**Wheeled rocker rover for a student robotics club**

**Who needs it and why**
- A university club enters outdoor rover contests. It needs a base that carries a robot arm and a camera over stony ground, driven by radio and out of the driver's sight.

**What it must do**
- Carry a 10 kg arm on a bare seat at the front. The arm's foot has four M6 screws on 150 × 42 mm and two 6 mm dowels 104 mm apart.
- Drive at about 1 m/s, turn on the spot, climb a 30° slope and stand on it with the power off.
- Keep all its wheels on the ground with one of them on a 200 mm stone.
- Leave 130 mm clear under the body.
- Hold the camera's eye at least 650 mm above the ground.
- Run for an hour at a mean 250 W on a 25.2 V supply, which suits the club's chargers.
- Carry the club's 900 MHz and 2.4 GHz radios.
- Stop safely from a button that can be reached from behind.

**Limits**
- At most 1,500 mm long, 900 mm wide and 1,250 mm high, for the workshop door and the van.
- At most 40 kg without the arm, so that two people can carry it.
- Students lean on it: 250 N pressed down on either end of the body.
- Sand, dust, light rain, up to 35 °C.
- A dead wheel drive is swapped in the field with hand tools.

**Volume and cost**
- Two a year.
- Materials and bought parts under $6,000 each.

**Who builds it**
- The club's own workshop, with small machines. Nothing printed may exceed 250 × 210 mm, and there is no money for moulds or dies.

# The design

**What the ground and the students ask**

I size everything for 50 kg: the 40 kg limit plus the arm. That is 123 N on each wheel, or 245 N when one wheel carries its whole side. On a 30° slope the grade alone asks 50 × 9.81 × 0.5 × 0.1 m / 4 = 6.1 N m of each 200 mm wheel.

The leaning student sets the linkage loads. 250 N at the body's rear end, 430 mm behind the pivots, is 108 N m, half to each side. I allow 60 N m at each rocker.

**Four driven wheels and no steering**

Six wheels would climb better. But two more corners add about 1.2 kg of motor and gearbox and 1.1 kg of wheel each, before their legs, and that takes a 36 kg rover past 40 kg. Steered corners need four more motors, gearboxes and drivers, which would add much to the price.

So the rover turns by skidding. The wheels stand 560 mm ahead of and behind the pivots and 325 mm to each side. With a grip of 0.7, turning on the spot takes 0.7 × 123 N × 0.1 m × 560/647 = 7.4 N m per wheel. Rolling drag adds about 0.15 × 425 N × 0.1 m / 4 = 1.6 N m to the slope's 6.1. Slope and turn thus both ask for between 7 and 8 N m, and I look for a drive rated at 9.

**A balance bar over the deck**

The two rockers must tip by equal and opposite angles, so that the body keeps their mean. One wheel on a 200 mm stone tips its rocker by about 10° against the other, or 5° each against the body. The stops stand at ±15°.

A bevel differential would run a shaft across the body, where the motor cables pass, with gears for 60 N m. A bar turning on a post above the deck leaves that room free and needs only plates, bearings and rods. Its ball joints lie 167 mm above the pivots, so each carries 60 / 0.167 = 360 N. The post takes both, 720 N. At its 15 mm journal that is 720 N × 21 mm = 15 N m, or 46 MPa.

Fore-and-aft links with a ball at each end would be simpler. They would push the bar off the pivot line, over either the hatch or the arm's seat. I keep the bar on that line and let the rods slide instead: 6 mm in the rocker's upright and 3.6 mm in the bar. Bought 20 mm linear blocks with dry polymer liners guide hard-anodised rods and need no grease in the sand.

**Rockers from tube and printed clamps**

A printed rocker arm would not fit the printer. Each half is therefore a 513 mm aluminium tube, 35 × 2 mm, held in printed PETG clamps. With 245 N on one wheel, the tube sees 245 × 0.458 m = 112 N m at the hub's mouth, or 69 MPa.

Friction alone is a poor hold against twist, because plastic creeps. I allow half the wheel's load as side force in a skid turn: 61 N × 0.26 m = 16 N m. An 8 mm cross pin at each tube end takes it, at about 7 MPa on the plastic.

The hub turns on a hollow steel stub axle in two 25 mm bore bearings, 57 mm apart. Half the laden rover, acting in the rocker's plane, puts 26 MPa on the axle at its inner bearing seat. The 19 mm bore passes two motor cables.

**The drive hides in the wheel**

The leg drops from the tube inboard of the wheel and reaches back under it. The wheel then stands straight below the tube, and its weight doesn't twist the tube. The wheel's top clears the clamp by 20 mm.

A 24 V brushless motor with a 50:1 planetary gearbox gives 0.21 × 50 × 0.85 = 9 N m at 95 rpm, with an 18 N m peak. The wheel runs on its own steel shaft in two 6004 bearings, so the gearbox shaft carries torque only. A spring brake of 0.2 N m holds 10 N m at the wheel.

The aluminium bearing housing is also the heat sink. I estimate 1.1 W/K for its fins, so 37 W of loss warms it by 34 K, to 69 °C on a 35 °C day. That is too near PETG's softening point for the leg, so the leg is ASA. It prints as two shells on their seam, 249 mm long, which are then dowelled, solvent welded and screwed.

**A welded box with a bare front**

The frame is 25 × 25 × 1.5 mm aluminium tube, about 2 kg of it. Solid uprights carry the axles. Thin laser-cut sheet closes the box, with acrylic windows at the sides.

Ahead of the bar, a 5 mm plate on two cross beams takes the arm's screws and dowels. The bar's post stands on the same plate. The camera stands beside the arm on a plastic pipe. A 50 N knock at the lens gives 19 N m at the deck, or 3.8 MPa. The printed hat on the camera is decoration.

The hatch lid has a plastic top, because the satellite antenna sits under it.

**Power, stop and leads**

A lithium pack with seven cells in series, 25.2 V and 18 Ah, holds 454 Wh and lies low at the front. Two fans blow filtered air in at the rear, and it leaves through slots in the floor.

The stop button opens the contactor and lets the springs close all four brakes. A flat pack does the same, and a lost enable lead closes its own wheel's brake.

Each motor cable runs from its driver through the axle, hub and tube to a plug at the leg's flange. No cable hangs outside the rockers or legs.

**Making two a year**

At this volume every mould loses to a printer. Clamps, legs and drums are printed on a split face, seam or rim, which lays the layers well and limits support. Plates are laser-cut, and shafts and bearing seats are turned. Bearings, linear blocks, rod ends, drives and electrics are bought.

**Putting it together and taking it apart**

The frame is welded first, then drilled and coated. Floor, battery, loaded tray, rear panel and deck follow, then side panels, axles and hubs. The tubes hang on their pins while the hubs are closed. Legs, bar, mast, front panel, wheels, lid and antennas come last.

In service the battery comes out behind the front panel, and the electrics through the hatch. The units' foremost screws lie 7.5 mm under its edge and need a ball-ended key. A leg comes off on four screws and a plug, and its drive on six more screws once the wheel is off. The tray is 370 mm long and the hatch 341 mm, so to lift it straight out the deck must come off.

**Check against the brief**

- **Arm, 10 kg:** seat pattern met, 150 × 42 mm and 104 mm; the loaded seat is to be tested.
- **Speed:** met, 95 rpm × 0.628 m / 60 = 1 m/s.
- **30° slope:** torque met with even loads, 9 N m against 7.7 with rolling drag. The lower wheels carry more and can draw on the peak; their torque and heat must be worked out from the centre of gravity. The brakes hold 10 N m against a mean 6.1. Grip is to be tested: the tread is hard PETG, and its ribs run nearly round the drum. The slope needs tan 30° = 0.58, which bare PETG is unlikely to reach on smooth rock, so the drums need a rubber tread, not in the model yet.
- **Turn on the spot:** torque met with the load shared evenly, 7.4 of 9 N m. A wheel that carries more than about 150 N draws on the 18 N m peak. To be tested on sand.
- **200 mm stone:** met, 5° of 15°.
- **Clearance:** met, 148 mm under the floor's screws against 130. The weak spot is the motor barrels beside the wheels, which clear the ground by only 51 mm. The club has yet to say whether that will do; more takes larger wheels.
- **Camera:** met, 744 mm against 650.
- **Run time:** met on capacity, 454 Wh / 250 W = 1.8 h.
- **Radios:** met, one antenna for each.
- **Size:** met, 1,320 × 790 × 1,115 mm against 1,500 × 900 × 1,250.
- **Printer, 250 × 210 mm:** met, 249 × 175 mm for a leg shell and 200 mm across a drum.
- **Mass:** I budgeted 31 kg, but the pieces add up to about 36 kg. That is inside 40 kg, to be weighed.
- **Leaning, 250 N:** to be tested. A weak spot is the M8 screw through each ball: 360 N × 19 mm would put about 260 MPa on it if it worked alone. The preload that keeps its spacer clamped is still to be worked out.
- **Stop:** missed. The power board's small plugs are alike, and the battery's lead in a driver's enable socket would lift the brakes. Before release, the battery, stop, start, coil and enable leads must get plugs keyed by kind, which the model still lacks. Most of their sockets stand only 9 or 10 mm apart, so I have yet to find keyed plugs that fit there, or else lay the board out anew. Then the stop is to be tested with the wheels raised.
- **Sand, rain and 35 °C:** to be tested, above all the PETG wheel centres after a long climb. They must change to ASA like the legs, unless a heat sum shows that they stay cooler.
- **Field swap:** to be tested.
- **Cost:** not costed; the parts must be priced before release. Skid steering, printed parts and stock tube and pipe serve it.

design.py (build123d, millimetres) builds the pieces and their assembly, and ends with product, the parts list, where each made piece names the folder of its shop programs. Its other words: bodies: what moves as one, the first standing still; joins: how the copies of a body hold; joints: a tree, each at 0 in the pose drawn; stops: copies that meet at the end of a range; loops: pins that close a linkage; couples: gears, screws, belts and cables; rolls: how it runs on the floor; cables: drawn only; order: each copy with the way it comes from, and how far; show: about six seconds of the product at work; along: threaded on before the wire is fixed; carries: the load of its use; yearly: how many are made in a year; spec: the ratings, loads, sizes and flows of such a product; drives: what moves each axis; tools: tool points with their payload; unit: two parts of one bought reducer or screw. Part 1 of 4:

FILE: design.py
"""Four-wheel, skid-steered rocker rover with a top differential bar."""

from functools import cache
from math import atan, cos, degrees, hypot, radians, sin, tan

from build123d import *


# ---------------------------------------------------------------- axes
TRACK_X, HALF_BASE = 325, 560  # rocker planes; pivot to each axle
WHEEL_R, WHEEL_W = 100, 140
LEG_DROP = 160  # rocker tube to axle
PIVOT_Z = WHEEL_R + LEG_DROP
BALL_X, BALL_RISE = 276, 167  # the differential's ball joints, from the middle and over the pivots
BALL_Z = PIVOT_Z + BALL_RISE
ROCK = 15  # each rocker's swing against the body
GEAR_RATIO, BUS_VOLTS = 50, 25.2

# ---------------------------------------------------------------- holes
CLEAR = {3: 3.4, 4: 4.5, 5: 5.5, 6: 6.6, 8: 9}
PITCH, TAP_DRILL = {4: 0.7, 5: 0.8, 6: 1, 8: 1.25, 10: 1.5}, {4: 3.3, 5: 4.2, 6: 5, 8: 6.8, 10: 8.5}
SINK_D = 11.2  # ISO 10642 M5
INSERT_L, INSERT_HOLE = {3: 5, 4: 8}, {3: 4, 4: 5.6}  # heat-set inserts
WASHER = {4: (4.3, 9, 0.8), 6: (6.4, 12, 1.6)}  # ISO 7089: bore, outside, thickness
SHEAR_FIT = {4: 4.2, 5: 5.2}  # holes of screws that work in shear
FORMER_D, FORMER_PILOT = 4.2, 3.3  # thread-forming screws in plastic

# ---------------------------------------------------------------- frame
FRAME_X, FRONT_Y, REAR_Y, BELLY_Z, FRAME_H = 203, -180, 430, 152, 208
TUBE, TUBE_WALL = 25, 1.5  # welded square tube
RIVET_NUT_D, RIVET_NUT_HEAD, RIVET_NUT_L, RIVET_NUT_THREAD = 7, 7.8, 11, 4  # M5, flush in the tube's wall
TOP_Z, MID_Z, MID_Y = BELLY_Z + FRAME_H, BELLY_Z + FRAME_H / 2, (FRONT_Y + REAR_Y) / 2
FRAME_L = REAR_Y - FRONT_Y
RAIL_X, RAIL_DY, RAIL_DZ = FRAME_X - TUBE / 2, (FRAME_L - TUBE) / 2, (FRAME_H - TUBE) / 2
SIDE_RAIL_L, END_RAIL_L, UPRIGHT_L = FRAME_L - 2 * TUBE, 2 * (FRAME_X - TUBE), FRAME_H - 2 * TUBE
UPRIGHT_W = 40
BRACE_Y = -85  # second beam under the arm plate
POST_END_HOLES, POST_SIDE_HOLES, SIDE_PANEL_HOLES = (-85, 0, 85), (-95, -40, 40, 95), (-150, 0, 150)
SIDE_RAIL_HOLES, END_RAIL_HOLES, BEAM_HOLES = (-240, -60, 60, 240), (-100, 100), (-115, -30, 30, 115)

# ---------------------------------------------------------------- panels and lid
PANEL_T, SIDE_T, FRONT_T, FLOOR_T, DECK_T, LID_T = 2, 1, 1.5, 1.5, 1.5, 2
BODY_X = FRAME_X + SIDE_T
FRONT_PANEL_H, FRONT_PANEL_Z = 200, 260
WINDOW_Y, WINDOW_Z, WINDOW_L, WINDOW_H, WINDOW_LAP = 137, 252, 542, 140, 8
TAPE_T = 1  # the window grows 0.45 at each end in the sun, which its foam tape takes up
SEAL_T, SEAL_W, SEAL_GRIP = 3, 4, 1.2  # foam collars round the mast, the axles and the buffers
DECK_TOP = TOP_Z + DECK_T
ARM_PLATE_W, ARM_PLATE_FRONT, ARM_PLATE_REAR, ARM_PLATE_T = 300, -115, 25, 5
ARM_PLATE_TOP = DECK_TOP + ARM_PLATE_T
ARM_BOLTS, ARM_DOWELS, ARM_DOWEL_D = (150, 42), 104, 6  # the arm's foot takes four M6 astride the beam and two H7 dowels
ARM_NUT_HOLE, ARM_NUT_D, ARM_NUT_L = 8.7, 11, 11  # blind clinch nuts
LID_FRONT, LID_L, RIM, RIM_H, RIM_WALL = 40, 385, 20, 15, 1.5
GASKET_T, GASKET_GAP, LID_SLEEVE_D = 3, 2, 8  # the sleeves stop the lid when its foam is squeezed by a third
LID_SLEEVE_HOLE = LID_SLEEVE_D + 0.1
LID_Y, RIM_Z = LID_FRONT + LID_L / 2, DECK_TOP + GASKET_GAP
SOCKET_X, SOCKET_ZS, SOCKET_THREAD = -90, (312, 272, 232), 22
FAN_X, FAN_Z, FAN, FAN_T, FAN_PITCH, FAN_HOLE, FILTER_T = 75, 255, 60, 25, 50, 4.4, 8
VENT_X, VENT_Y, VENT_L, VENT_W, VENT_PITCH, VENTS = 147, -55, 48, 3, 7, 11  # the air leaves through the floor beside the battery
DRAIN_D, DRAIN_X, DRAIN_YS = 4, 170, (22, 396)
STOP_BOX, STOP_X, STOP_BOX_Z, STOP_FOOT_Z, STOP_SCREW_X = (80, 104, 50), 45, 352, 320, 25
START_Z, START_D, START_L, GLAND_D, COAX_Z = 255, 16, 30, 12, 270
LAMP_GLAND_Y, LAMP_GLAND_Z = -80, 300

# ---------------------------------------------------------------- rocker; x runs outboard from the rocker's plane
ROCKER_D, ROCKER_WALL, ROCKER_START, ROCKER_SHORT = 35, 2, 22, 25  # the tube starts beside the pivot and stops short of the leg
ROCKER_L = HALF_BASE - ROCKER_START - ROCKER_SHORT
CLAMP_GAP, FIN_T, FIN_BLEND = 0.35, 5, 2  # each clamp half stands off the split, so that its screws squeeze the tube
CLAMP_FOAM_T, CLAMP_FOAM_W, CLAMP_FOAM_INSET = 1, 8, 3  # foam shuts the split, squeezed by 30%
SEAM_SCREW_R, FIN_R = 32.5, 40
HUB_R, HUB_HALF, HUB_FIN_HALF, HUB_SCREW_Y, HUB_BOLT_Y = 27, 102, 90, 75, 66
TOWER_W, TOWER_H, TOWER_EDGE = 58, 115, 2
TEE_R, TEE_NOSE, TEE_TAIL, TEE_FIN, TEE_SCREWS, TEE_BOLT_Y = 26, 33, 150, (-20, 134), (-2, 122), 98
CROSS_SEAT, CROSS_HEAD_D = 25, 10  # seats of the cross pins' screws
CROSS_PIN_D, CROSS_PIN_PLAY, CROSS_PIN_TAP_L = 8, 0.03, 12  # pins in reamed holes take the tubes' twist, 16 N m in a skid turn, at 7 MPa
BEARING_6004, BEARING_6002, BEARING_6905 = (20, 42, 12, 27), (15, 32, 9, 20.4), (25, 42, 9, 30.2)  # bore, outside, width, inner ring
SEAT_PRESS, RING_FIT = 0.02, 0.01  # outer rings sit in N7; inner rings on k6 where they turn, and on g6 where they stand clamped
SLEEVE_D, SLEEVE_END = 55, -109
CORE_D, CORE_L, CORE_END, CORE_SKIRT = 47, 66, -107, 21  # the skirt carries side knocks past the printed sleeve
CORE_SCREWS, CORE_PAD = (-88, -74, -60), SLEEVE_D / 2 + 1  # screws through the sleeve keep the hub on its core
SOCKET_ROOM = 40  # for the locknut's socket spanner
AXLE_BORE, AXLE_SPIGOT, AXLE_FLANGE, AXLE_FLANGE_T, AXLE_COLLAR, AXLE_THREAD_L, AXLE_PITCH = 19, 10, 56, 7, 29, 10, 1.5
LEAD_D, LEAD_PLUG_D = 7.5, 11  # one motor lead's plug passes the axle's bore beside the other lead
AXLE_SEAT = TRACK_X + CORE_END - FRAME_X
AXLE_L = AXLE_SEAT + CORE_L + AXLE_THREAD_L
AXLE_SCREWS = [(a * 13, b * 17) for a in (-1, 1) for b in (-1, 1)]
BUFFER_R, BUFFER_D, BUFFER_L, HORN_R, HORN_ARC = 42, 16, 28, 50, ROCK + 38
STOP_PIN_D, STOP_PIN_L = 12, 50  # bears 60 N m at the end of the swing

# ---------------------------------------------------------------- leg; origin on the axle, in the rocker's plane
LEG_X, LEG_D, LEG_BORE, LEG_BEND = -141, 50, 38, 50
FLANGE_X, FLANGE_D, FLANGE_T, LEG_FLANGE_T, FLANGE_ROOT = -63, 80, 6, 8, 4
FLANGE_SCREWS = [(a * 28, b * 20) for a in (-1, 1) for b in (-1, 1)]
SPIGOT_L, SPIGOT_PLAY, SPIGOT_KEY_W, SPIGOT_KEY_R = 20, 0.2, 6, 23  # the tee's keyed spigot takes the drive's torque off the flange's screws
LEAD_SOCKET_D, LEAD_SOCKET_L, LEAD_SOCKET_TAIL, LEAD_PLUG_L, BULKHEAD_T = 16, 11, 14, 24, 4  # the leg's lead parts at the spigot's end
BULKHEAD_X = FLANGE_X - SPIGOT_L + BULKHEAD_T
BARREL_D, BARREL_BORE, BARREL_BACK, BARREL_SCREW_R, BARREL_BLEND = 72, 60, -165, 42, 4
BARREL_MOUTH, MOUTH_D, MOUTH_T, KEEPER_R, KEEPER_STEP = -6, 96, 8, 43, 40  # the drive is bolted to a flange inside the drum
BARREL_RELIEF = (-105, -24)  # its wall is thinner between the leg and the flange
BARREL_FIN_R = 49  # the lower fin is trimmed so that a shell fits the printer's bed
BEND_X, BEND_Z = LEG_X + LEG_BEND, LEG_DROP - LEG_BEND
LEG_SCREWS = [
    *[(FLANGE_X - 18, LEG_DROP + s * SEAM_SCREW_R) for s in (1, -1)],
    (BEND_X - (LEG_BEND + SEAM_SCREW_R) * cos(radians(45)), BEND_Z + (LEG_BEND + SEAM_SCREW_R) * sin(radians(45))),
    *[(LEG_X - SEAM_SCREW_R, z) for z in (BEND_Z, 30, -BARREL_SCREW_R)],
    *[(LEG_X + SEAM_SCREW_R, z) for z in (BEND_Z, BARREL_SCREW_R)],
    (-33, BARREL_SCREW_R), (-63, -BARREL_SCREW_R), (-24, -BARREL_SCREW_R),
]
LEG_DOWELS, LEG_DOWEL_D, LEG_DOWEL_L = [(LEG_X - SEAM_SCREW_R, 70), (-44, -BARREL_SCREW_R)], 3, 6
LEG_DRAIN_X, LEG_DRAIN_D = -100, 3

# ---------------------------------------------------------------- wheel drive, along the axle
MOTOR_D, GEARBOX_L, MOTOR_L, BRAKE_D, BRAKE_L, GEARBOX_FACE = 52, 58, 62, 44, 18, -8
MOTOR_BACK = GEARBOX_FACE - GEARBOX_L - MOTOR_L
MOTOR_LEAD_AT, MOTOR_LEAD_R = MOTOR_BACK - 11, 26
GEARBOX_PILOT, GEARBOX_PCD, OUTPUT_D, OUTPUT_L, KEY_W, KEYWAY_TO = 25, 40, 12, 25, 4, 7.8
PLATE_D, PLATE_T = 60, 6
PLATE_FIT = PLATE_D - 0.04
HOUSING_D, HOUSING_START, HOUSING_FLANGE_T, HOUSING_PCD, HOUSING_SCREW_SEAT = 64, -12, 6, 52, 33
COOLER_D, COOLER_FINS, COOLER_FIN_T, COOLER_GAP = 100, 6, 1.5, 5  # 1.1 W/K in the turning drum: the 37 W lost at rated torque warm the housing by 34 K
COOLER_GAPS = [BARREL_MOUTH + HOUSING_FLANGE_T + k * (COOLER_GAP + COOLER_FIN_T) for k in range(COOLER_FINS)]
COOLER_ROOT = 60  # the two end gaps stop short of it, beside the motor plate and the screws' heads
HOUSING_END = COOLER_GAPS[-1] + COOLER_GAP + COOLER_FIN_T
HOUSING_ANGLES = (90, 210, 330)
WHEEL_BEARINGS, SHAFT_SEAL_AT, SHAFT_SEAL_W = (1, 19), 32, 7
SHAFT_START, SHAFT_COLLAR, SHAFT_RELIEF, SHAFT_RELIEF_AT = -3.5, 25, 16, 21
CLIP_GROOVE, CLIP_GROOVE_W, CLIP_T = 19, 1.3, 1.2  # DIN 471, 20 mm
WHEEL_FLANGE_AT, WHEEL_FACE, WHEEL_PCD, WHEEL_PILOT_L, ACCESS_D = 42, 47, 50, 3, 8

# ---------------------------------------------------------------- wheel
DRUM_BORE, RIM_BEAD, TREAD_ROOT_R = 180, 6, 95.5
RIBS, RIB_W, RIB_ROUND, RIB_SWEEP, RIB_PHASE = 9, 13, 5.5, 66, 32  # each rib zigzags across the drum in four runs of so many degrees
SPOKES, SPOKE_W, KNOB_R, KNOB_D, SPOKE_SCREW_R, SPOKE_TIP_T, CENTRE_BOSS, CENTRE_DISC_T = 6, 10, 64, 22, 81, 8, 38, 6

# ---------------------------------------------------------------- differential
BLOCK_W, BLOCK_L, BLOCK_H, BLOCK_AXIS, BLOCK_PITCH, BLOCK_RECESS, ROD_D = 54, 50, 41, 21, 40, 3, 20  # SC20UU
TOWER_FACE, TOWER_BLOCK_Z = BALL_X + BLOCK_AXIS - TRACK_X, 80
BAR_L, BAR_W, BAR_T, BAR_BLOCK_X, BAR_HOLE = 412, 68, 5, 158, 27
BAR_Z = BALL_Z - BLOCK_AXIS  # top of the lower plate
BAR_SPACER_D = 12
BAR_SPACERS = [(s * x, e * 26) for s in (-1, 1) for x in (106, 194) for e in (-1, 1)]
SPOOL_D, SPOOL_FLANGE, SPOOL_FLANGE_T, SPOOL_PCD = 46, 100, 4, 78
SPOOL_CORE_D = 38
POST_D, POST_COLLAR, POST_PCD = 38, 20, 26
POST_SEAT = BAR_Z - ARM_PLATE_TOP
POST_BODY, POST_L = POST_SEAT - BAR_T - 1, POST_SEAT + BLOCK_H - 0.5
BALL_D, BALL_W, BALL_NECK, EYE_D, EYE_W, EYE_SHANK = 19, 20, 12, 28, 10, 48  # rod end, M10 shank and 8 mm bore
BALL_SPACER_D, BALL_SPACER_L, BALL_SPACER_SEAT = 14, 10, 1
UPRIGHT_ROD_L, CROSS_ROD_L, CROSS_ROD_END, ROD_TAP_L = 100, 125, BALL_X - 26, 26
ROD_PLAY, ROD_FLATS, ROD_FLATS_L = 0.05, 17, 8  # room for the hard anodising, and a spanner's flats
UPRIGHT_ROD_TOP = BALL_Z - BALL_W / 2 - BALL_SPACER_L + BALL_SPACER_SEAT
ROD_CLIP_Z = PIVOT_Z + TOWER_BLOCK_Z + BLOCK_L / 2 - BLOCK_RECESS + 0.5  # the clip stands the rod in its block until the ball is screwed on

# ---------------------------------------------------------------- mast, camera, lamps, antennas
MAST_X, MAST_Y, MAST_D, MAST_WALL, MAST_TOP = -153, -125, 48, 3.5, 700
FOOT_T, FOOT_SCREW, MAST_PORT_Z, MAST_PORT_D = 4, 10, 295, 16
MAST_Z = BELLY_Z + FOOT_T
COLLAR_D, COLLAR_H, COLLAR_ROOF, COLLAR_SCREWS = 62, 56, 10, (-32, -14)
CASE_W, CASE_H, CASE_DEEP, CASE_WALL, BEZEL_T, CASE_BACK, CAMERA_Z = 130, 66, 26, 3, 4, 28, 744
BEZEL_SCREWS = [(a * 59, b * 27) for a in (-1, 1) for b in (-1, 1)]
CAMERA_W, CAMERA_H, CAMERA_DEEP, CAMERA_PITCH = 103, 33, 24, 75
LUG_W, LUG_T, LUG_SCREW, GUSSET_T, GUSSET_TO = 26, 8, 23, 4, 20
HAT_BRIM, HAT_BRIM_H, HAT_BAND_H = (56, 50), 13, 11
HAT_CROWN = [(13, 0, 38, 33), (30, -1, 35.5, 31), (44, -4, 30.5, 28), (53, -8, 24.5, 23), (57, -11, 19, 17)]  # height, shift, half axes
HAT_HOLLOW = (28, 20)  # radius, and height under its conical roof
LAMP_X, LAMP_Y, LAMP_Z, LAMP_W, LAMP_H, LAMP_NOSE, LAMP_TAIL = 256, -148, MID_Z + sum(POST_SIDE_HOLES[2:]) / 2, 72, 84, 15, 38
LENS_W, LENS_H, LED_PITCH = 46, 70, 22.5
LAMP_SCREWS = [(a * 29, b * 21) for a in (-1, 1) for b in (-1, 1)]
LAMP_BRACKET_T, LAMP_BRACKET_W, LAMP_BRACKET_Y = 2, 42, -157
ANTENNA_X, ANTENNA_OUT, ANTENNA_Z, ANTENNA_TIPS = 145, 32, 366, (1115, 952)
ANTENNA_STUD, ANTENNA_PITCH, ANTENNA_HOLE = 25.4 * 5 / 8, 25.4 / 24, 16.2  # N bulkhead, 5/8-24 UNEF
GNSS_D, GNSS_T = 60, 10  # under the plastic lid, level with the top of its rim
SHELF_W, SHELF_L, SHELF_DROP, SHELF_T, SHELF_SCREW_X, SHELF_SCREW_Z = 54, 54, 60, 4, 17, 318

# ---------------------------------------------------------------- inside the body
BATTERY, BATTERY_Y, CRADLE_WALL, CRADLE_LEDGE, CRADLE_POST_X, STRAP_W = (200, 110, 62), -85, 3, 15, 109, 24
BATTERY_Z = BELLY_Z + CRADLE_WALL
BATTERY_TOP = BATTERY_Z + BATTERY[2]
STRAP_T, PAD_T, PAD_GAP, PAD_L = 3, 4, 2.8, 160  # the foam pad is squeezed by 30%
STRAP_Z = BATTERY_TOP + PAD_GAP
TRAY_W, TRAY_L, TRAY_Y, TRAY_T, TRAY_STANDOFF, BOARD_STANDOFF = 330, 370, 210, 2, 14, 10
TRAY_Z = BELLY_Z - FLOOR_T + TRAY_STANDOFF
TRAY_TOP, BOARD_Z, BOARD_T, BOARD_EDGE = TRAY_Z + TRAY_T, TRAY_Z + BOARD_STANDOFF, 1.6, 5
TRAY_SCREWS = [(s * 157, y) for s in (-1, 1) for y in (33, 245, 340)]
STANDOFF_D, CLINCH_HOLE = {3: 4.2, 4: 7.1}, 5.4
EAR, EAR_T = 11, 3
UNITS = {  # length between the ears, width, height; places (x, y, turn) on the tray
    "Motor driver": ((60, 30, 24), [(-110, 90, 90), (-70, 90, 90), (110, 90, 90), (70, 90, 90)]),
    "Main fuse": ((54, 22, 24), [(-148, 90, 90)]),
    "Contactor": ((42, 42, 52), [(0, 90, 90)]),
    "Brake chopper": ((44, 24, 18), [(38, 90, 90)]),
    "Dump resistor": ((60, 28, 18), [(146, 90, 90)]),
    "Converter 12 V": ((56, 60, 24), [(-122, 195, 90)]),
    "Converter 5 V": ((44, 46, 20), [(122, 190, 90)]),
    "Computer": ((100, 80, 38), [(-100, 292, 0)]),
    "Network switch": ((78, 60, 25), [(112, 292, 0)]),
    "Radio 900 MHz": ((78, 40, 22), [(-105, 372, 0)]),
    "Radio 2400 MHz": ((78, 40, 22), [(105, 372, 0)]),
    "Navigation unit": ((40, 40, 16), [(0, 366, 0)]),
}
BOARDS = {"Power board": ((160, 100), (0, 195)), "Control board": ((80, 60), (10, 295))}  # size, place
BRANCH_PITCH, ENABLE_PITCH = 18, 9
ENABLE_PLUGS = {f"{corner} enable": (10 + ENABLE_PITCH * k, -41) for k, corner in enumerate(("left front", "left rear", "right rear", "right front"))}
POWER_PLUGS = {  # middle of each connector on its board
    "plus": (-18, -12), "minus": (18, -12),
    **{name: (BRANCH_PITCH * (k - 3.5), 34) for k, name in enumerate(("left front", "left rear", "12 V", "arm", "5 V", "chopper", "right rear", "right front"))},
    "battery": (-66, -41), "stop": (-56, -41), "start": (-46, -41), "coil": (62, -41), **ENABLE_PLUGS,
}
CONTROL_PLUGS = {"supply": (-22, -22), "bus": (0, -22), "computer": (22, -22), "left lamp": (-24, 22), "right lamp": (-8, 22), "left fan": (8, 22), "right fan": (24, 22)}
SIGNAL_PLUGS, SIGNAL_PLUG_H, POWER_PLUG_H = ("battery", "start", "stop", "coil", *ENABLE_PLUGS, "bus", "computer", "left fan", "right fan"), 7, 11

X, Y, Z = Vector(1, 0, 0), Vector(0, 1, 0), Vector(0, 0, 1)
ON_BASE = (Align.CENTER, Align.CENTER, Align.MIN)
SIDES = (-1, 1)


def polar(radius, angle):
    return radius * cos(radians(angle)), radius * sin(radians(angle))


def at(x, y, z, way=Z, across=None):
    """A place whose z points along way."""
    return Plane((x, y, z), across or (Y if abs(way.X) > 0.9 else X), way).location


def board_holes(name):
    (length, width), _ = BOARDS[name]
    return [(a * (length / 2 - BOARD_EDGE), b * (width / 2 - BOARD_EDGE)) for a in ((-1, 0, 1) if length > 120 else SIDES) for b in SIDES]


# Screw patterns that the panels share with the frame, in the product's x and y, y and z, or x and z.
FLOOR_SCREWS = [
    *[(s * RAIL_X, MID_Y + y) for s in SIDES for y in SIDE_RAIL_HOLES],
    *[(x, MID_Y + e * RAIL_DY) for e in SIDES for x in END_RAIL_HOLES],
    (BEAM_HOLES[0], 0), (BEAM_HOLES[-1], 0),
]
FLOOR_INSERT_SCREWS = [(s * CRADLE_POST_X, BATTERY_Y) for s in SIDES] + [(MAST_X + s * FOOT_SCREW, MAST_Y) for s in SIDES]
DECK_SCREWS = [(s * RAIL_X, MID_Y + SIDE_RAIL_HOLES[0]) for s in SIDES] + [(x, MID_Y - RAIL_DY) for x in END_RAIL_HOLES]
LID_SCREWS = [(s * RAIL_X, MID_Y + y) for s in SIDES for y in SIDE_RAIL_HOLES[1::2]]
ARM_PLATE_SCREWS, ARM_SEAT_SCREWS = ([(x, y) for x in BEAM_HOLES] for y in (0, BRACE_Y))
ARM_NUTS = [(a * ARM_BOLTS[0] / 2, BRACE_Y + b * ARM_BOLTS[1] / 2) for a in SIDES for b in SIDES]
ARM_DOWEL_HOLES = [(s * ARM_DOWELS / 2, BRACE_Y) for s in SIDES]
POST_SCREWS = [polar(POST_PCD / 2, 45 + 90 * k) for k in range(4)]
CORNER_SCREWS = [(s * RAIL_X, MID_Z + z) for s in SIDES for z in POST_END_HOLES]
FRONT_SCREWS, REAR_SCREWS = CORNER_SCREWS + [(0, MID_Z + RAIL_DZ)], CORNER_SCREWS + [(0, MID_Z - RAIL_DZ)]
LAMP_BRACKET_SCREWS = [(MID_Y - RAIL_DY, MID_Z + z) for z in POST_SIDE_HOLES[2:]]
SIDE_SCREWS = [
    *[(MID_Y - RAIL_DY, MID_Z + z) for z in POST_SIDE_HOLES[:2]],
    *[(MID_Y + RAIL_DY, MID_Z + z) for z in POST_SIDE_HOLES],
    *[(MID_Y + y, MID_Z + s * RAIL_DZ) for s in SIDES for y in SIDE_PANEL_HOLES],
]
FAN_SCREWS = [(s * FAN_X + a * FAN_PITCH / 2, FAN_Z + b * FAN_PITCH / 2) for s in SIDES for a in SIDES for b in SIDES]
SHELF_SCREWS = [(s * ANTENNA_X + a * SHELF_SCREW_X, SHELF_SCREW_Z) for s in SIDES for a in SIDES]
ANTENNA_RAIL_SCREWS = [(x, MID_Z + RAIL_DZ) for x, _ in SHELF_SCREWS]
SHELF_HOLES = {4: SHELF_SCREW_Z - ANTENNA_Z, 5: MID_Z + RAIL_DZ - ANTENNA_Z}  # thread, and height against the shelf
STOP_SCREWS = [(STOP_X + s * STOP_SCREW_X, STOP_FOOT_Z) for s in SIDES]
UNIT_SCREWS = [(x + dx, y + dy) for size, places in UNITS.values() for x, y, turn in places for dx, dy in (polar(s * (size[0] + EAR) / 2, turn) for s in SIDES)]
BOARD_SCREWS = [(x + dx, y + dy) for name, (_, (x, y)) in BOARDS.items() for dx, dy in board_holes(name)]
BLOCK_SCREWS = [(a * BLOCK_PITCH / 2, b * BLOCK_PITCH / 2) for a in SIDES for b in SIDES]
TOWER_SCREWS = [(y, TOWER_BLOCK_Z + z) for y, z in BLOCK_SCREWS]
BAR_BLOCK_SCREWS = [(s * BAR_BLOCK_X + x, y) for s in SIDES for x, y in BLOCK_SCREWS]
SPOOL_SCREWS = [polar(SPOOL_PCD / 2, 45 + 90 * k) for k in range(4)]
GEARBOX_SCREWS = [polar(GEARBOX_PCD / 2, 45 + 90 * k) for k in range(4)]
HOUSING_SCREWS = [polar(HOUSING_PCD / 2, a) for a in HOUSING_ANGLES]
WHEEL_SCREWS = [polar(WHEEL_PCD / 2, 360 / SPOKES * k) for k in range(SPOKES)]
SPOKE_SCREWS = [polar(SPOKE_SCREW_R, 360 / SPOKES * (k + 0.5)) for k in range(SPOKES)]
KEEPER_SCREWS = [polar(KEEPER_R, side + k * KEEPER_STEP) for side in (0, 180) for k in (-1, 0, 1)]
HUB_NUTS, HUB_INSERT = [(s * HUB_SCREW_Y, up * SEAM_SCREW_R) for up in SIDES for s in SIDES], (0, -SEAM_SCREW_R)
HUB_SCREWS, HUB_PINS, TEE_PINS = [*HUB_NUTS, HUB_INSERT], [(s * HUB_BOLT_Y, 0) for s in SIDES], [(TEE_BOLT_Y, 0)]
TEE_SEAM_SCREWS = [(y, s * SEAM_SCREW_R) for y in TEE_SCREWS for s in SIDES]

# Holes for the rivet nuts in the frame's members: mouth, and the way that the drill goes.
HALF = TUBE / 2
FRAME_HOLES = {
    "Frame post": [((0, -HALF, z), (0, 1, 0)) for z in POST_END_HOLES] + [((-HALF, 0, z), (1, 0, 0)) for z in POST_SIDE_HOLES],
    "Side rail": [((0, y, HALF), (0, 0, -1)) for y in SIDE_RAIL_HOLES] + [((HALF, y, 0), (-1, 0, 0)) for y in SIDE_PANEL_HOLES],
    "End rail": [((x, 0, HALF), (0, 0, -1)) for x in END_RAIL_HOLES] + [((0, -HALF, 0), (0, 1, 0))],
    "Antenna rail": [((x, HALF, 0), (0, -1, 0)) for x, _ in ANTENNA_RAIL_SCREWS],
    "Cross beam": [((x, 0, HALF), (0, 0, -1)) for x in BEAM_HOLES],
}


# ================================================================ features that several pieces share
def bore(diameter, depth, *places):
    """Holes that go in against each place's z."""
    with BuildPart() as tool:
        with Locations(*places):
            Cylinder(diameter / 2, depth, align=(Align.CENTER, Align.CENTER, Align.MAX))
    return tool.part


def drill_depth(thread, depth):
    return depth + 2 * PITCH[thread]


def tapped(thread, depth, *places):
    """Blind threads with the core hole and its 118 degree point under them."""
    core, floor = TAP_DRILL[thread] / 2, drill_depth(thread, depth)
    hole = turned([(0, 0), (thread / 2, 0), (thread / 2, -depth), (core, -depth), (core, -floor), (0, -floor - 0.6 * core)])
    with BuildPart() as tool:
        with Locations(*places):
            add(hole)
    return tool.part


def turned(outline):
    """A solid of revolution about z through (radius, z) corners."""
    with BuildPart() as part:
        with BuildSketch(Plane.XZ):
            Polygon(*outline, align=None)
        revolve(axis=Axis.Z)
    return part.part


def ring(inside, outside, width, edge=0.3):
    a, b = inside / 2, outside / 2
    return turned([(a + edge, 0), (b - edge, 0), (b, edge), (b, width - edge), (b - edge, width), (a + edge, width), (a, width - edge), (a, edge)])


def blended_flange(diameter, thickness, neck, root):
    """A disc on z = 0 whose back blends into a neck."""
    r, top = neck / 2 - 0.1, thickness + root + 1
    with BuildPart() as part:
        with BuildSketch(Plane.XZ) as section:
            Polygon((0, 0), (diameter / 2, 0), (diameter / 2, thickness), (r, thickness), (r, top), (0, top), align=None)
            fillet(section.vertices().sort_by_distance((r, thickness))[0], root)
        revolve(axis=Axis.Z)
    return part.part


def insert_holes(thread, *places, spare=2):
    return bore(INSERT_HOLE[thread], INSERT_L[thread] + spare, *places)


def punched(diameter, points):
    """Round cut-outs of a flat piece."""
    with BuildSketch() as sketch:
        with Locations(*points):
            Circle(diameter / 2)
    return sketch.sketch


# ================================================================ frame
def frame_tube(plane, length, holes):
    with BuildPart() as part:
        with BuildSketch(plane):
            Rectangle(TUBE, TUBE)
            Rectangle(TUBE - 2 * TUBE_WALL, TUBE - 2 * TUBE_WALL, mode=Mode.SUBTRACT)
        extrude(amount=length / 2, both=True)
        with Locations(*[at(*mouth, -Vector(way)) for mouth, way in holes]):
            CounterSinkHole(RIVET_NUT_D / 2, RIVET_NUT_HEAD / 2, 2 * TUBE_WALL, counter_sink_angle=90)
    return part.part


def make_frame_post():
    return frame_tube(Plane.XY, FRAME_H, FRAME_HOLES["Frame post"])


def make_side_rail():
    return frame_tube(Plane.XZ, SIDE_RAIL_L, FRAME_HOLES["Side rail"])


def make_end_rail():
    return frame_tube(Plane.YZ, END_RAIL_L, FRAME_HOLES["End rail"])


def make_antenna_rail():
    return frame_tube(Plane.YZ, END_RAIL_L, FRAME_HOLES["Antenna rail"])


def make_cross_beam():
    return frame_tube(Plane.YZ, END_RAIL_L, FRAME_HOLES["Cross beam"])


UPRIGHT_TAP_L, UPRIGHT_EYES = 15, {50: 25, -65: 18}  # height and diameter of two eyes that only save weight


def make_pivot_upright():
    """Solid bar between the side rails; the origin is the pivot, on the outer face, and z points outboard."""
    with BuildPart() as part:
        with BuildSketch():
            with Locations((0, MID_Z - PIVOT_Z)):
                Rectangle(UPRIGHT_W, UPRIGHT_L)
        extrude(amount=-TUBE)
        CounterSinkHole(BEARING_6905[0] / 2, BEARING_6905[0] / 2 + 0.5, counter_sink_angle=90)
        with Locations((0, -BUFFER_R)):
            CounterSinkHole((STOP_PIN_D - SEAT_PRESS) / 2, STOP_PIN_D / 2 + 0.5, counter_sink_angle=90)
        for z, diameter in UPRIGHT_EYES.items():
            with Locations((0, z)):
                Hole(diameter / 2)
        add(tapped(5, UPRIGHT_TAP_L, *[(x, y, 0) for x, y in AXLE_SCREWS]), mode=Mode.SUBTRACT)
    return part.part


# ================================================================ panels and lid
def make_floor():
    with BuildPart() as part:
        with BuildSketch():
            with Locations((0, MID_Y)):
                RectangleRounded(2 * BODY_X, FRAME_L, 2)
            add(punched(CLEAR[5], FLOOR_SCREWS), mode=Mode.SUBTRACT)
            add(punched(CLEAR[4], FLOOR_INSERT_SCREWS), mode=Mode.SUBTRACT)
            add(punched(STANDOFF_D[4], TRAY_SCREWS), mode=Mode.SUBTRACT)
            add(punched(DRAIN_D, [(MAST_X, MAST_Y), *[(s * DRAIN_X, y) for s in SIDES for y in DRAIN_YS]]), mode=Mode.SUBTRACT)
            with Locations((0, VENT_Y)), GridLocations(2 * VENT_X, VENT_PITCH, 2, VENTS):
                SlotOverall(VENT_L, VENT_W, mode=Mode.SUBTRACT)
        extrude(amount=FLOOR_T)
    return part.part


def make_deck():
    with BuildPart() as part:
        with BuildSketch():
            with Locations((0, MID_Y)):
                RectangleRounded(2 * BODY_X, FRAME_L, 2)
            with Locations((0, LID_Y)):  # hatch under the lid
                RectangleRounded(END_RAIL_L, LID_L - 2 * RIM - 4, 8, mode=Mode.SUBTRACT)
            add(punched(CLEAR[5], DECK_SCREWS + LID_SCREWS + ARM_PLATE_SCREWS + ARM_SEAT_SCREWS), mode=Mode.SUBTRACT)
            add(punched(ARM_NUT_D + 1, ARM_NUTS), mode=Mode.SUBTRACT)
            add(punched(MAST_D + 0.5, [(MAST_X, MAST_Y)]), mode=Mode.SUBTRACT)
        extrude(amount=DECK_T)
    return part.part


def make_arm_plate():
    """Its front strip is the arm's seat, so the screws there are sunk."""
    with BuildPart() as part:
        with BuildSketch() as outline:
            with Locations((0, (ARM_PLATE_FRONT + ARM_PLATE_REAR) / 2)):
                Rectangle(ARM_PLATE_W, ARM_PLATE_REAR - ARM_PLATE_FRONT)
            add(punched(MAST_D + 8, [(MAST_X, MAST_Y)]), mode=Mode.SUBTRACT)
            fillet(outline.vertices(), 3)
            add(punched(CLEAR[5], ARM_PLATE_SCREWS), mode=Mode.SUBTRACT)
            add(punched(ARM_NUT_HOLE, ARM_NUTS), mode=Mode.SUBTRACT)
            add(punched(ARM_DOWEL_D, ARM_DOWEL_HOLES), mode=Mode.SUBTRACT)
        extrude(amount=ARM_PLATE_T)
        with Locations(*[at(x, y, 0, -Z) for x, y in POST_SCREWS], *[at(x, y, ARM_PLATE_T) for x, y in ARM_SEAT_SCREWS]):
            CounterSinkHole(CLEAR[5] / 2, SINK_D / 2, counter_sink_angle=90)
    return part.part


def make_front_panel():
    with BuildPart() as part:
        with BuildSketch():
            with Locations((0, FRONT_PANEL_Z)):
                RectangleRounded(2 * BODY_X, FRONT_PANEL_H, 2)
            add(punched(CLEAR[5], FRONT_SCREWS), mode=Mode.SUBTRACT)
            add(punched(SOCKET_THREAD + 0.4, [(SOCKET_X, z) for z in SOCKET_ZS]), mode=Mode.SUBTRACT)
        extrude(amount=FRONT_T)
    return part.part


def make_rear_panel():
    with BuildPart() as part:
        with BuildSketch():
            with Locations((0, MID_Z)):
                RectangleRounded(2 * BODY_X, FRAME_H, 2)
            add(punched(CLEAR[5], REAR_SCREWS + ANTENNA_RAIL_SCREWS), mode=Mode.SUBTRACT)
            add(punched(CLEAR[4], FAN_SCREWS + SHELF_SCREWS + STOP_SCREWS), mode=Mode.SUBTRACT)
            add(punched(FAN - 3, [(s * FAN_X, FAN_Z) for s in SIDES]), mode=Mode.SUBTRACT)
            add(punched(GLAND_D + 0.4, [(s * ANTENNA_X, COAX_Z) for s in SIDES] + [(STOP_X, STOP_FOOT_Z)]), mode=Mode.SUBTRACT)
            add(punched(START_D + 0.4, [(0, START_Z)]), mode=Mode.SUBTRACT)
        extrude(amount=PANEL_T)
    return part.part


def make_side_panel():
    with BuildPart() as part:
        with BuildSketch():
            with Locations((MID_Y, MID_Z)):
                RectangleRounded(FRAME_L, FRAME_H, 1)
            with Locations((WINDOW_Y, WINDOW_Z)):
                RectangleRounded(WINDOW_L - 2 * WINDOW_LAP, WINDOW_H - 2 * WINDOW_LAP, 4, mode=Mode.SUBTRACT)
            add(punched(CLEAR[5], SIDE_SCREWS + LAMP_BRACKET_SCREWS), mode=Mode.SUBTRACT)
        extrude(amount=SIDE_T)
    return part.part


def make_window_tape():
    with BuildPart() as part:
        with BuildSketch():
            with Locations((WINDOW_Y, WINDOW_Z)):
                RectangleRounded(WINDOW_L, WINDOW_H, 3)
                RectangleRounded(WINDOW_L - 2 * WINDOW_LAP, WINDOW_H - 2 * WINDOW_LAP, 4, mode=Mode.SUBTRACT)
        extrude(amount=TAPE_T)
    return part.part


def make_window():
    with BuildPart() as part:
        with BuildSketch():
            with Locations((WINDOW_Y, WINDOW_Z)):
                RectangleRounded(WINDOW_L, WINDOW_H, 3)
            add(punched(AXLE_FLANGE + 1, [(0, PIVOT_Z)]), mode=Mode.SUBTRACT)
            add(punched(BUFFER_D + 1, [(0, PIVOT_Z - BUFFER_R)]), mode=Mode.SUBTRACT)
            add(punched(GLAND_D + 0.4, [(LAMP_GLAND_Y, LAMP_GLAND_Z)]), mode=Mode.SUBTRACT)
        extrude(amount=PANEL_T)
    return part.part


def foam_collar(*posts):
    """posts: the diameter and place of each thing that it is stretched round."""
    with BuildPart() as part:
        with BuildSketch():
            for diameter, place in posts:
                add(punched(diameter + 2 * SEAL_W, [place]))
            for diameter, place in posts:
                add(punched(diameter - 2 * SEAL_GRIP, [place]), mode=Mode.SUBTRACT)
        extrude(amount=SEAL_T)
    return part.part


def make_pivot_seal():
    return foam_collar((AXLE_FLANGE, (0, 0)), (BUFFER_D, (0, -BUFFER_R)))


def make_mast_seal():
    return foam_collar((MAST_D, (0, 0)))


RIM_HOLES = [(y - LID_Y, RAIL_X - FRAME_X + RIM / 2) for x, y in LID_SCREWS if x > 0]


def rim_tube(length, holes=()):
    """A mitred side of the lid's rim along x, with its long edge toward +y."""
    with BuildPart() as part:
        with BuildSketch(Plane.YZ):
            Rectangle(RIM, RIM_H)
            Rectangle(RIM - 2 * RIM_WALL, RIM_H - 2 * RIM_WALL, mode=Mode.SUBTRACT)
        extrude(amount=length / 2, both=True)
        with BuildSketch():
            Trapezoid(length + 2, RIM + 2, 45, rotation=180)
            if holes:
                add(punched(LID_SLEEVE_HOLE, holes), mode=Mode.SUBTRACT)
        extrude(amount=RIM_H, both=True, mode=Mode.INTERSECT)
    return part.part


def make_lid_side():
    return rim_tube(LID_L, RIM_HOLES)


def make_lid_end():
    return rim_tube(2 * FRAME_X)


def make_lid_top():
    with BuildPart() as part:
        with BuildSketch():
            with Locations((0, LID_Y)):
                RectangleRounded(2 * FRAME_X, LID_L, 2)
            add(punched(LID_SLEEVE_HOLE, LID_SCREWS), mode=Mode.SUBTRACT)
        extrude(amount=LID_T)
    return part.part


LID_SLEEVE = (5.3, LID_SLEEVE_D, GASKET_GAP + RIM_H + LID_T)  # bore, outside, length


def make_lid_sleeve():
    return ring(*LID_SLEEVE)


def make_lid_gasket():
    with BuildPart() as part:
        with BuildSketch():
            with Locations((0, LID_Y)):
                RectangleRounded(2 * FRAME_X, LID_L, 2)
                RectangleRounded(2 * (FRAME_X - RIM), LID_L - 2 * RIM, 2, mode=Mode.SUBTRACT)
            add(punched(LID_SLEEVE_HOLE, LID_SCREWS), mode=Mode.SUBTRACT)
        extrude(amount=GASKET_T)
    return part.part


# ================================================================ rocker pivot
def axle_outline():
    """The stub axle's outside, from its spigot to its nose; z = 0 is the upright's face."""
    r, neck, nose = (BEARING_6905[0] - RING_FIT) / 2, AXLE_SEAT + CORE_L - 2, AXLE_L
    flange, collar = AXLE_FLANGE / 2, AXLE_COLLAR / 2
    return [
        (r - 0.52, -AXLE_SPIGOT), (r - 0.02, 0.5 - AXLE_SPIGOT), (r - 0.02, 0), (flange - 0.5, 0), (flange, 0.5), (flange, AXLE_FLANGE_T - 0.5), (flange - 0.5, AXLE_FLANGE_T),
        (collar, AXLE_FLANGE_T), (collar, AXLE_SEAT), (r, AXLE_SEAT), (r, neck), (r, nose - 1), (r - 1, nose),
    ]


def make_rocker_axle():
    """Hollow, for the two motor cables; its nose is threaded M25 x 1.5 for a KM5 locknut."""
    hole = AXLE_BORE / 2
    with BuildPart() as part:
        add(turned(axle_outline() + [(hole + 0.8, AXLE_L), (hole, AXLE_L - 0.8), (hole, 0.8 - AXLE_SPIGOT), (hole + 0.8, -AXLE_SPIGOT)]))
        add(bore(CLEAR[5], AXLE_FLANGE_T, *[(x, y, AXLE_FLANGE_T) for x, y in AXLE_SCREWS]), mode=Mode.SUBTRACT)
    return part.part


CORE_LAND, HOUSING_LAND = 38, 37  # bores between two seats: they touch the outer rings only
SKIRT_RELIEF = 0.2


def bearing_core(bearing, outside, length, land, skirt=0):
    """A bush with a bearing's seat at each end, and perhaps a skirt beyond the second."""
    seat, width, r, top = (bearing[1] - SEAT_PRESS) / 2, bearing[2], outside / 2, length + skirt
    return turned([(r - 0.5, top), (r, top - 0.5), (r, 0.5), (r - 0.5, 0), (seat + 0.5, 0), (seat, 0.5), (seat, width), (land / 2, width), (land / 2, length - width), *core_mouth(bearing, length, skirt)[::-1]])


def core_mouth(bearing, length, skirt):
    """The second seat, from the core's end down to its shoulder."""
    seat, top = (bearing[1] - SEAT_PRESS) / 2, length + skirt
    wide = seat + SKIRT_RELIEF
    lead_in = [(wide + 0.5, top), (wide, top - 0.5), (wide, length + 0.5), (seat, length)] if skirt else [(seat + 0.5, top), (seat, top - 0.5)]
    return [*lead_in, (seat, length - bearing[2])]


PIVOT_CORE = (BEARING_6905, CORE_D, CORE_L, CORE_LAND, CORE_SKIRT)


def make_pivot_core():
    with BuildPart() as part:
        add(bearing_core(*PIVOT_CORE))
        add(bore(5, CORE_D / 2, *[at(-CORE_D / 2, 0, x - CORE_END, -X) for x in CORE_SCREWS]), mode=Mode.SUBTRACT)
    return part.part


PIVOT_SPACER = (BEARING_6905[0] + 0.5, AXLE_COLLAR, CORE_L - 2 * BEARING_6905[2])  # bore, outside, length


def make_pivot_spacer():
    return ring(*PIVOT_SPACER)


# ================================================================ hub, tube and corner tee; x = 0 is their split
def clamp_half(side, radius, start, end, rounds, fin):
    """Half of a finned tube clamp along y, on that side of the split; rounds are its two end radii."""
    with BuildPart() as part:
        with BuildSketch(Plane.XZ.offset(-start)):
            Circle(radius)
        extrude(amount=start - end)
        for end_face, radius_there in zip((0, -1), rounds):
            fillet(part.faces().sort_by(Axis.Y)[end_face].edges(), radius_there)
        with BuildSketch(Plane.YZ):
            with Locations(((fin[0] + fin[1]) / 2, 0)):
                RectangleRounded(fin[1] - fin[0], 2 * FIN_R, 11)
        extrude(amount=CLAMP_GAP + FIN_T, both=True)
        fillet([e for e in part.edges().filter_by(Axis.Y) if abs(hypot(e.center().X, e.center().Z) - radius) < 0.01 and abs(abs(e.center().X) - CLAMP_GAP - FIN_T) < 0.01], FIN_BLEND)
        split(bisect_by=Plane((side * CLAMP_GAP, 0, 0), z_dir=side * X))
    return part.part


def tube_socket(stop, mouth):
    """Room for the rocker tube along y, with a lead-in at its mouth."""
    r, way = ROCKER_D / 2, 1 if mouth > stop else -1
    with BuildPart() as part:
        with BuildSketch():
            Polygon((0, stop), (r, stop), (r, mouth - way), (r + 1, mouth), (0, mouth), align=None)
        revolve(axis=Axis.Y)
    return part.part


def clamp_holes(side, seam_screws, pins):
    """Seam screws, and the cross pins with seats for their screws' heads."""
    with BuildPart() as part:
        with BuildSketch(Plane.YZ):
            add(punched(CLEAR[4], seam_screws))
        extrude(amount=side * (CLAMP_GAP + FIN_T))
        with BuildSketch(Plane.YZ):
            add(punched(CROSS_PIN_D, pins))
        extrude(amount=side * CROSS_SEAT)
        with BuildSketch(Plane.YZ.offset(side * CROSS_SEAT)):
            add(punched(CROSS_HEAD_D, pins))
        extrude(amount=side * 10)
    return part.part


def cross_pin_outline():
    r = (CROSS_PIN_D - CROSS_PIN_PLAY) / 2
    return [(r - 0.5, CROSS_SEAT), (r, CROSS_SEAT - 0.5), (r, 0.5 - CROSS_SEAT), (r - 0.5, -CROSS_SEAT)]


def make_cross_pin():
    """Its two screws seat on its ends, so that no plastic is left to creep."""
    with BuildPart() as part:
        add(turned([(0, CROSS_SEAT), *cross_pin_outline(), (0, -CROSS_SEAT)]))
        add(tapped(5, CROSS_PIN_TAP_L, *[at(0, 0, s * CROSS_SEAT, s * Z) for s in SIDES]), mode=Mode.SUBTRACT)
    return part.part


def make_hub_gasket():
    with BuildPart() as part:
        with BuildSketch():
            RectangleRounded(2 * (HUB_HALF - CLAMP_FOAM_INSET), CLAMP_FOAM_W, 1)
        extrude(amount=CLAMP_FOAM_T)
    return part.part

def make_tee_gasket():
    """A U that runs along both sides of the tube and round the nose."""
    nose, tail = 1 - TEE_NOSE, TEE_TAIL - CLAMP_FOAM_INSET
    with BuildPart() as part:
        with BuildSketch() as outline:
            with Locations((nose, 0)):
                Rectangle(tail - nose, ROCKER_D + 2 * CLAMP_FOAM_W, align=(Align.MIN, Align.CENTER))
            fillet(outline.vertices().group_by(Axis.X)[0], 7)
            with Locations((nose + CLAMP_FOAM_W, 0)):
                RectangleRounded(tail - nose, ROCKER_D, 1, align=(Align.MIN, Align.CENTER), mode=Mode.SUBTRACT)
        extrude(amount=CLAMP_FOAM_T)
    return part.part


def hub_tower(side):
    """The upright that carries the linear block: a plate on each half, and a block behind the inner one."""
    with BuildPart() as part:
        with BuildSketch(Plane.YZ.offset(side * CLAMP_GAP)) as plate:
            with Locations((0, (TOWER_H + FIN_R) / 2)):
                Rectangle(TOWER_W, TOWER_H - FIN_R)
            with Locations((0, FIN_R - 2)):
                Rectangle(2 * HUB_SCREW_Y, 4)
            fillet([v for v in plate.vertices() if abs(v.Y - FIN_R) < 0.1 and abs(v.X) < TOWER_W], 18)
            fillet(plate.vertices().group_by(Axis.Y)[-1], 5)
        extrude(amount=side * FIN_T)
        if side < 0:
            with BuildSketch(Plane.YZ.offset(-CLAMP_GAP)) as block:
                Rectangle(TOWER_W, TOWER_H, align=(Align.CENTER, Align.MIN))
                fillet(block.vertices().group_by(Axis.Y)[-1], 5)
            extrude(amount=TOWER_FACE + CLAMP_GAP)
        fillet([e for e in part.faces().sort_by(Axis((0, 0, 0), side * X))[-1].edges() if e.center().Z > FIN_R - 0.1], TOWER_EDGE)
    return part.part


def hub_half(side):
    with BuildPart() as part:
        add(clamp_half(side, HUB_R, -HUB_HALF, HUB_HALF, (5, 5), (-HUB_FIN_HALF, HUB_FIN_HALF)))
        add(hub_tower(side))
        if side < 0:
            add(hub_sleeve())
            add(bore(12, 15, at(-CLAMP_GAP, *HUB_INSERT, X)))  # no spanner reaches under the sleeve, so that screw has an insert
            add(insert_holes(4, at(-CLAMP_GAP, *HUB_INSERT, X), spare=4), mode=Mode.SUBTRACT)
            add(bore(SHEAR_FIT[5], CORE_PAD, *[at(x, -CORE_PAD, 0, -Y) for x in CORE_SCREWS]), mode=Mode.SUBTRACT)
            add(bore(CORE_D + 0.2, CORE_END + CORE_L + CORE_SKIRT - SLEEVE_END, at(SLEEVE_END, 0, 0, -X)), mode=Mode.SUBTRACT)
            add(bore(SOCKET_ROOM, -SLEEVE_END, at(0, 0, 0, X)), mode=Mode.SUBTRACT)
        for s in SIDES:
            add(tube_socket(s * ROCKER_START, s * HUB_HALF), mode=Mode.SUBTRACT)
        add(bore(ROCKER_D - 2 * ROCKER_WALL, 2 * ROCKER_START, at(0, ROCKER_START, 0, Y)), mode=Mode.SUBTRACT)
        add(clamp_holes(side, HUB_SCREWS, HUB_PINS), mode=Mode.SUBTRACT)
        add(bore(CLEAR[6], 40, *[at(10, y, z, X) for y, z in TOWER_SCREWS]), mode=Mode.SUBTRACT)
    return part.part


def hub_sleeve():
    """The sleeve round the pivot's core, with two horns under it that meet the buffer at the ends of the swing."""
    buffer_tip = FRAME_X + BUFFER_L + 1 - TRACK_X
    with BuildPart() as part:
        with BuildSketch(Plane.XZ):
            Polygon((SLEEVE_END, -20), (SLEEVE_END, -HORN_R), (buffer_tip + 2, -HORN_R), (buffer_tip + 42, -20), align=None)
        revolve(axis=Axis.X, revolution_arc=HORN_ARC)
        mirror(about=Plane.XZ)
        with BuildSketch(Plane.YZ.offset(SLEEVE_END)):
            with BuildLine():
                path = CenterArc((0, 0), BUFFER_R, -90 - ROCK, 2 * ROCK)
            SlotArc(path, BUFFER_D)
            Polygon(*[polar(r, -90 + s * (ROCK + 9)) for r, s in ((BUFFER_R, -1), (2 * HORN_R, -1), (2 * HORN_R, 1), (BUFFER_R, 1))], align=None)
        extrude(amount=buffer_tip - SLEEVE_END, mode=Mode.SUBTRACT)
        with BuildSketch(Plane.YZ.offset(SLEEVE_END)):
            Circle(SLEEVE_D / 2)
        extrude(amount=-SLEEVE_END - CLAMP_GAP)
        with BuildSketch(Plane.XZ.offset(CORE_PAD)):
            with Locations((CORE_SCREWS[1], 0)):
                SlotCenterToCenter(CORE_SCREWS[-1] - CORE_SCREWS[0], 12)
        extrude(amount=-3)
    return part.part


def make_hub_inner():
    return hub_half(-1)


def make_hub_outer():
    return hub_half(1)


ROCKER_HOLES = (HUB_BOLT_Y - ROCKER_START, HALF_BASE - TEE_BOLT_Y - ROCKER_START)


def make_rocker_tube():
    with BuildPart() as part:
        with BuildSketch():
            Circle(ROCKER_D / 2)
            Circle(ROCKER_D / 2 - ROCKER_WALL, mode=Mode.SUBTRACT)
        extrude(amount=ROCKER_L)
        add(bore(CROSS_PIN_D, ROCKER_D + 2, *[at(ROCKER_D / 2 + 1, 0, z, X) for z in ROCKER_HOLES]), mode=Mode.SUBTRACT)
    return part.part


def tee_half(side):
    """The tube comes in from +y; the inner half has the branch and flange that carry the leg."""
    way_d = ROCKER_D - 2 * ROCKER_WALL
    with BuildPart() as part:
        add(clamp_half(side, TEE_R, -TEE_NOSE, TEE_TAIL, (7, 5), TEE_FIN))
        if side < 0:
            add(bore(LEG_D, -FLANGE_X - CLAMP_GAP, at(-CLAMP_GAP, 0, 0, X)))
            with Locations(at(FLANGE_X, 0, 0, X)):
                add(blended_flange(FLANGE_D, FLANGE_T, LEG_D, FLANGE_ROOT))
            add(bore(CLEAR[4], FLANGE_T, *[at(FLANGE_X, y, z, -X) for y, z in FLANGE_SCREWS]), mode=Mode.SUBTRACT)
            with BuildSketch(Plane.YZ.offset(FLANGE_X)):
                Circle(LEG_BORE / 2 - SPIGOT_PLAY)
                Rectangle(SPIGOT_KEY_W - SPIGOT_PLAY, 2 * (SPIGOT_KEY_R - SPIGOT_PLAY))
            extrude(amount=-SPIGOT_L)
            chamfer(part.faces().sort_by(Axis.X)[0].edges(), 0.8)
            with Locations(at(0, 0, 0, X)):  # cable way, and the seat of the lead's socket
                way, seat, hole = way_d / 2 - 1, LEAD_SOCKET_D / 2 + 2.5, LEAD_SOCKET_D / 2 + 0.2
                add(turned([(0, 0), (way, 0), (way, BULKHEAD_X + way - seat), (seat, BULKHEAD_X), (hole, BULKHEAD_X), (hole, FLANGE_X - SPIGOT_L), (0, FLANGE_X - SPIGOT_L)]), mode=Mode.SUBTRACT)
        add(tube_socket(ROCKER_SHORT, TEE_TAIL), mode=Mode.SUBTRACT)
        add(bore(way_d, ROCKER_SHORT + 22, at(0, ROCKER_SHORT, 0, Y)), mode=Mode.SUBTRACT)
        add(clamp_holes(side, TEE_SEAM_SCREWS, TEE_PINS), mode=Mode.SUBTRACT)
    return part.part


def make_tee_inner():
    return tee_half(-1)


def make_tee_outer():
    return tee_half(1)


# ================================================================ leg; y = 0 is its seam
def finned_section(radius, fin, blend):
    """Half of a round section with its seam fins."""
    with BuildSketch() as sketch:
        Circle(radius)
        Rectangle(2 * fin, 2 * FIN_T)
        fillet([v for v in sketch.vertices() if abs(hypot(v.X, v.Y) - radius) < 0.01], blend)
        Rectangle(4 * fin, 2 * fin, align=(Align.CENTER, Align.MIN), mode=Mode.INTERSECT)
    return sketch.sketch


def along_leg(section):
    """A section carried from the axle up the leg, round its bend and out to the flange."""
    with BuildPart() as part:
        with BuildLine(Plane.XZ) as path:
            FilletPolyline((LEG_X, 0), (LEG_X, LEG_DROP), (FLANGE_X, LEG_DROP), radius=LEG_BEND)
        with BuildSketch(Plane((LEG_X, 0, 0))):
            add(section)
        sweep(path=path.wire())
    return part.part


def barrel_blend():
    """The fillet where the leg stands on the barrel."""
    with BuildPart() as part:
        add(bore(BARREL_D, 2 * LEG_D, at(LEG_X + LEG_D, 0, 0, X)))
        add(bore(LEG_D, LEG_D, (LEG_X, 0, LEG_D)))
        fillet([e for e in part.edges() if e.geom_type not in (GeomType.LINE, GeomType.CIRCLE)], BARREL_BLEND)
        split(bisect_by=Plane.YZ.offset(BARREL_BACK))
    return part.part


@cache
def leg_shell():
    """The two shells are solvent welded along their seam, which carries the leg's twist at 0.4 MPa."""
    back = LEG_X - FIN_R
    with BuildPart() as part:
        add(along_leg(finned_section(LEG_D / 2, FIN_R, 3)))
        with BuildSketch(Plane((BARREL_MOUTH, 0, 0), x_dir=Z, z_dir=-X)):
            add(finned_section(BARREL_D / 2, BARREL_FIN_R, 2))
        extrude(amount=BARREL_MOUTH - BARREL_BACK)
        with BuildSketch(Plane.XZ) as heel:
            Polygon((back, -BARREL_FIN_R), (BARREL_BACK, -BARREL_FIN_R), (BARREL_BACK, 0), (back, 0), align=None)
            fillet(heel.vertices().sort_by_distance((back, -BARREL_FIN_R))[0], 7)
        extrude(amount=-FIN_T)
        add(barrel_blend())
        with Locations(at(FLANGE_X, 0, LEG_DROP, -X)):
            add(blended_flange(FLANGE_D - 0.4, LEG_FLANGE_T, LEG_D, FLANGE_ROOT))
        with Locations(at(BARREL_MOUTH, 0, 0, -X)):
            add(blended_flange(MOUTH_D, MOUTH_T, BARREL_D, 2))
        split(bisect_by=Plane.XZ, keep=Keep.BOTTOM)
        add(bore(CLEAR[4], LEG_FLANGE_T, *[at(FLANGE_X, y, LEG_DROP + z, X) for y, z in FLANGE_SCREWS]), mode=Mode.SUBTRACT)
        add(bore(SHEAR_FIT[4], MOUTH_T, *[at(BARREL_MOUTH, y, z, X) for y, z in KEEPER_SCREWS]), mode=Mode.SUBTRACT)
        # cable way, keyways, motor room, the bearing housing's seat, drain and dowel holes
        add(along_leg(punched(LEG_BORE, [(0, 0)])), mode=Mode.SUBTRACT)
        with BuildSketch(Plane.YZ.offset(FLANGE_X)):
            with Locations((0, LEG_DROP)):
                Rectangle(SPIGOT_KEY_W, 2 * SPIGOT_KEY_R)
        extrude(amount=-SPIGOT_L - 0.5, mode=Mode.SUBTRACT)
        room, seat, shoulder, (start, end) = BARREL_BORE / 2, HOUSING_D / 2 + 0.1, HOUSING_START - 0.5, BARREL_RELIEF
        with BuildSketch():
            Polygon(
                (BARREL_BACK + 4, 0), (BARREL_BACK + 4, room), (start - 4, room), (start, seat), (end, seat), (end + 4, room),
                (shoulder, room), (shoulder, seat), (BARREL_MOUTH - 0.8, seat), (BARREL_MOUTH, seat + 0.8), (BARREL_MOUTH, 0), align=None,
            )
        revolve(axis=Axis.X, mode=Mode.SUBTRACT)
        add(bore(LEG_DRAIN_D, BARREL_FIN_R, (LEG_DRAIN_X, 0, 0)), mode=Mode.SUBTRACT)
        add(bore(LEG_DOWEL_D + 0.1, LEG_DOWEL_L / 2 + 0.3, *[at(x, 0, z, -Y) for x, z in LEG_DOWELS]), mode=Mode.SUBTRACT)
        add(bore(CLEAR[4], FIN_T, *[at(x, FIN_T, z, Y) for x, z in LEG_SCREWS]), mode=Mode.SUBTRACT)
    return part.part


SHELL_FRAME = Plane((0, 0, 0), Z, Y)  # a shell's own frame: it lies on its seam, with the leg along x


def make_leg_shell_a():
    with BuildPart() as part:
        add(SHELL_FRAME.to_local_coords(leg_shell()))
    return part.part


def make_leg_shell_b():
    with BuildPart() as part:
        add(mirror(make_leg_shell_a(), Plane.XZ, mode=Mode.PRIVATE))
    return part.part


# ================================================================ wheel drive; z runs outboard along the axle
def make_motor_plate():
    """Mates with the 52 mm gearbox face: 25 mm pilot, four M5 on a 40 mm circle."""
    with BuildPart() as part:
        add(ring(GEARBOX_PILOT, PLATE_FIT, PLATE_T, 0.5))
        with Locations(*[(x, y, PLATE_T) for x, y in GEARBOX_SCREWS]):
            CounterSinkHole(CLEAR[5] / 2, SINK_D / 2, counter_sink_angle=90)
        add(bore(4, PLATE_T, *[(x, y, PLATE_T) for x, y in HOUSING_SCREWS]), mode=Mode.SUBTRACT)
    return part.part
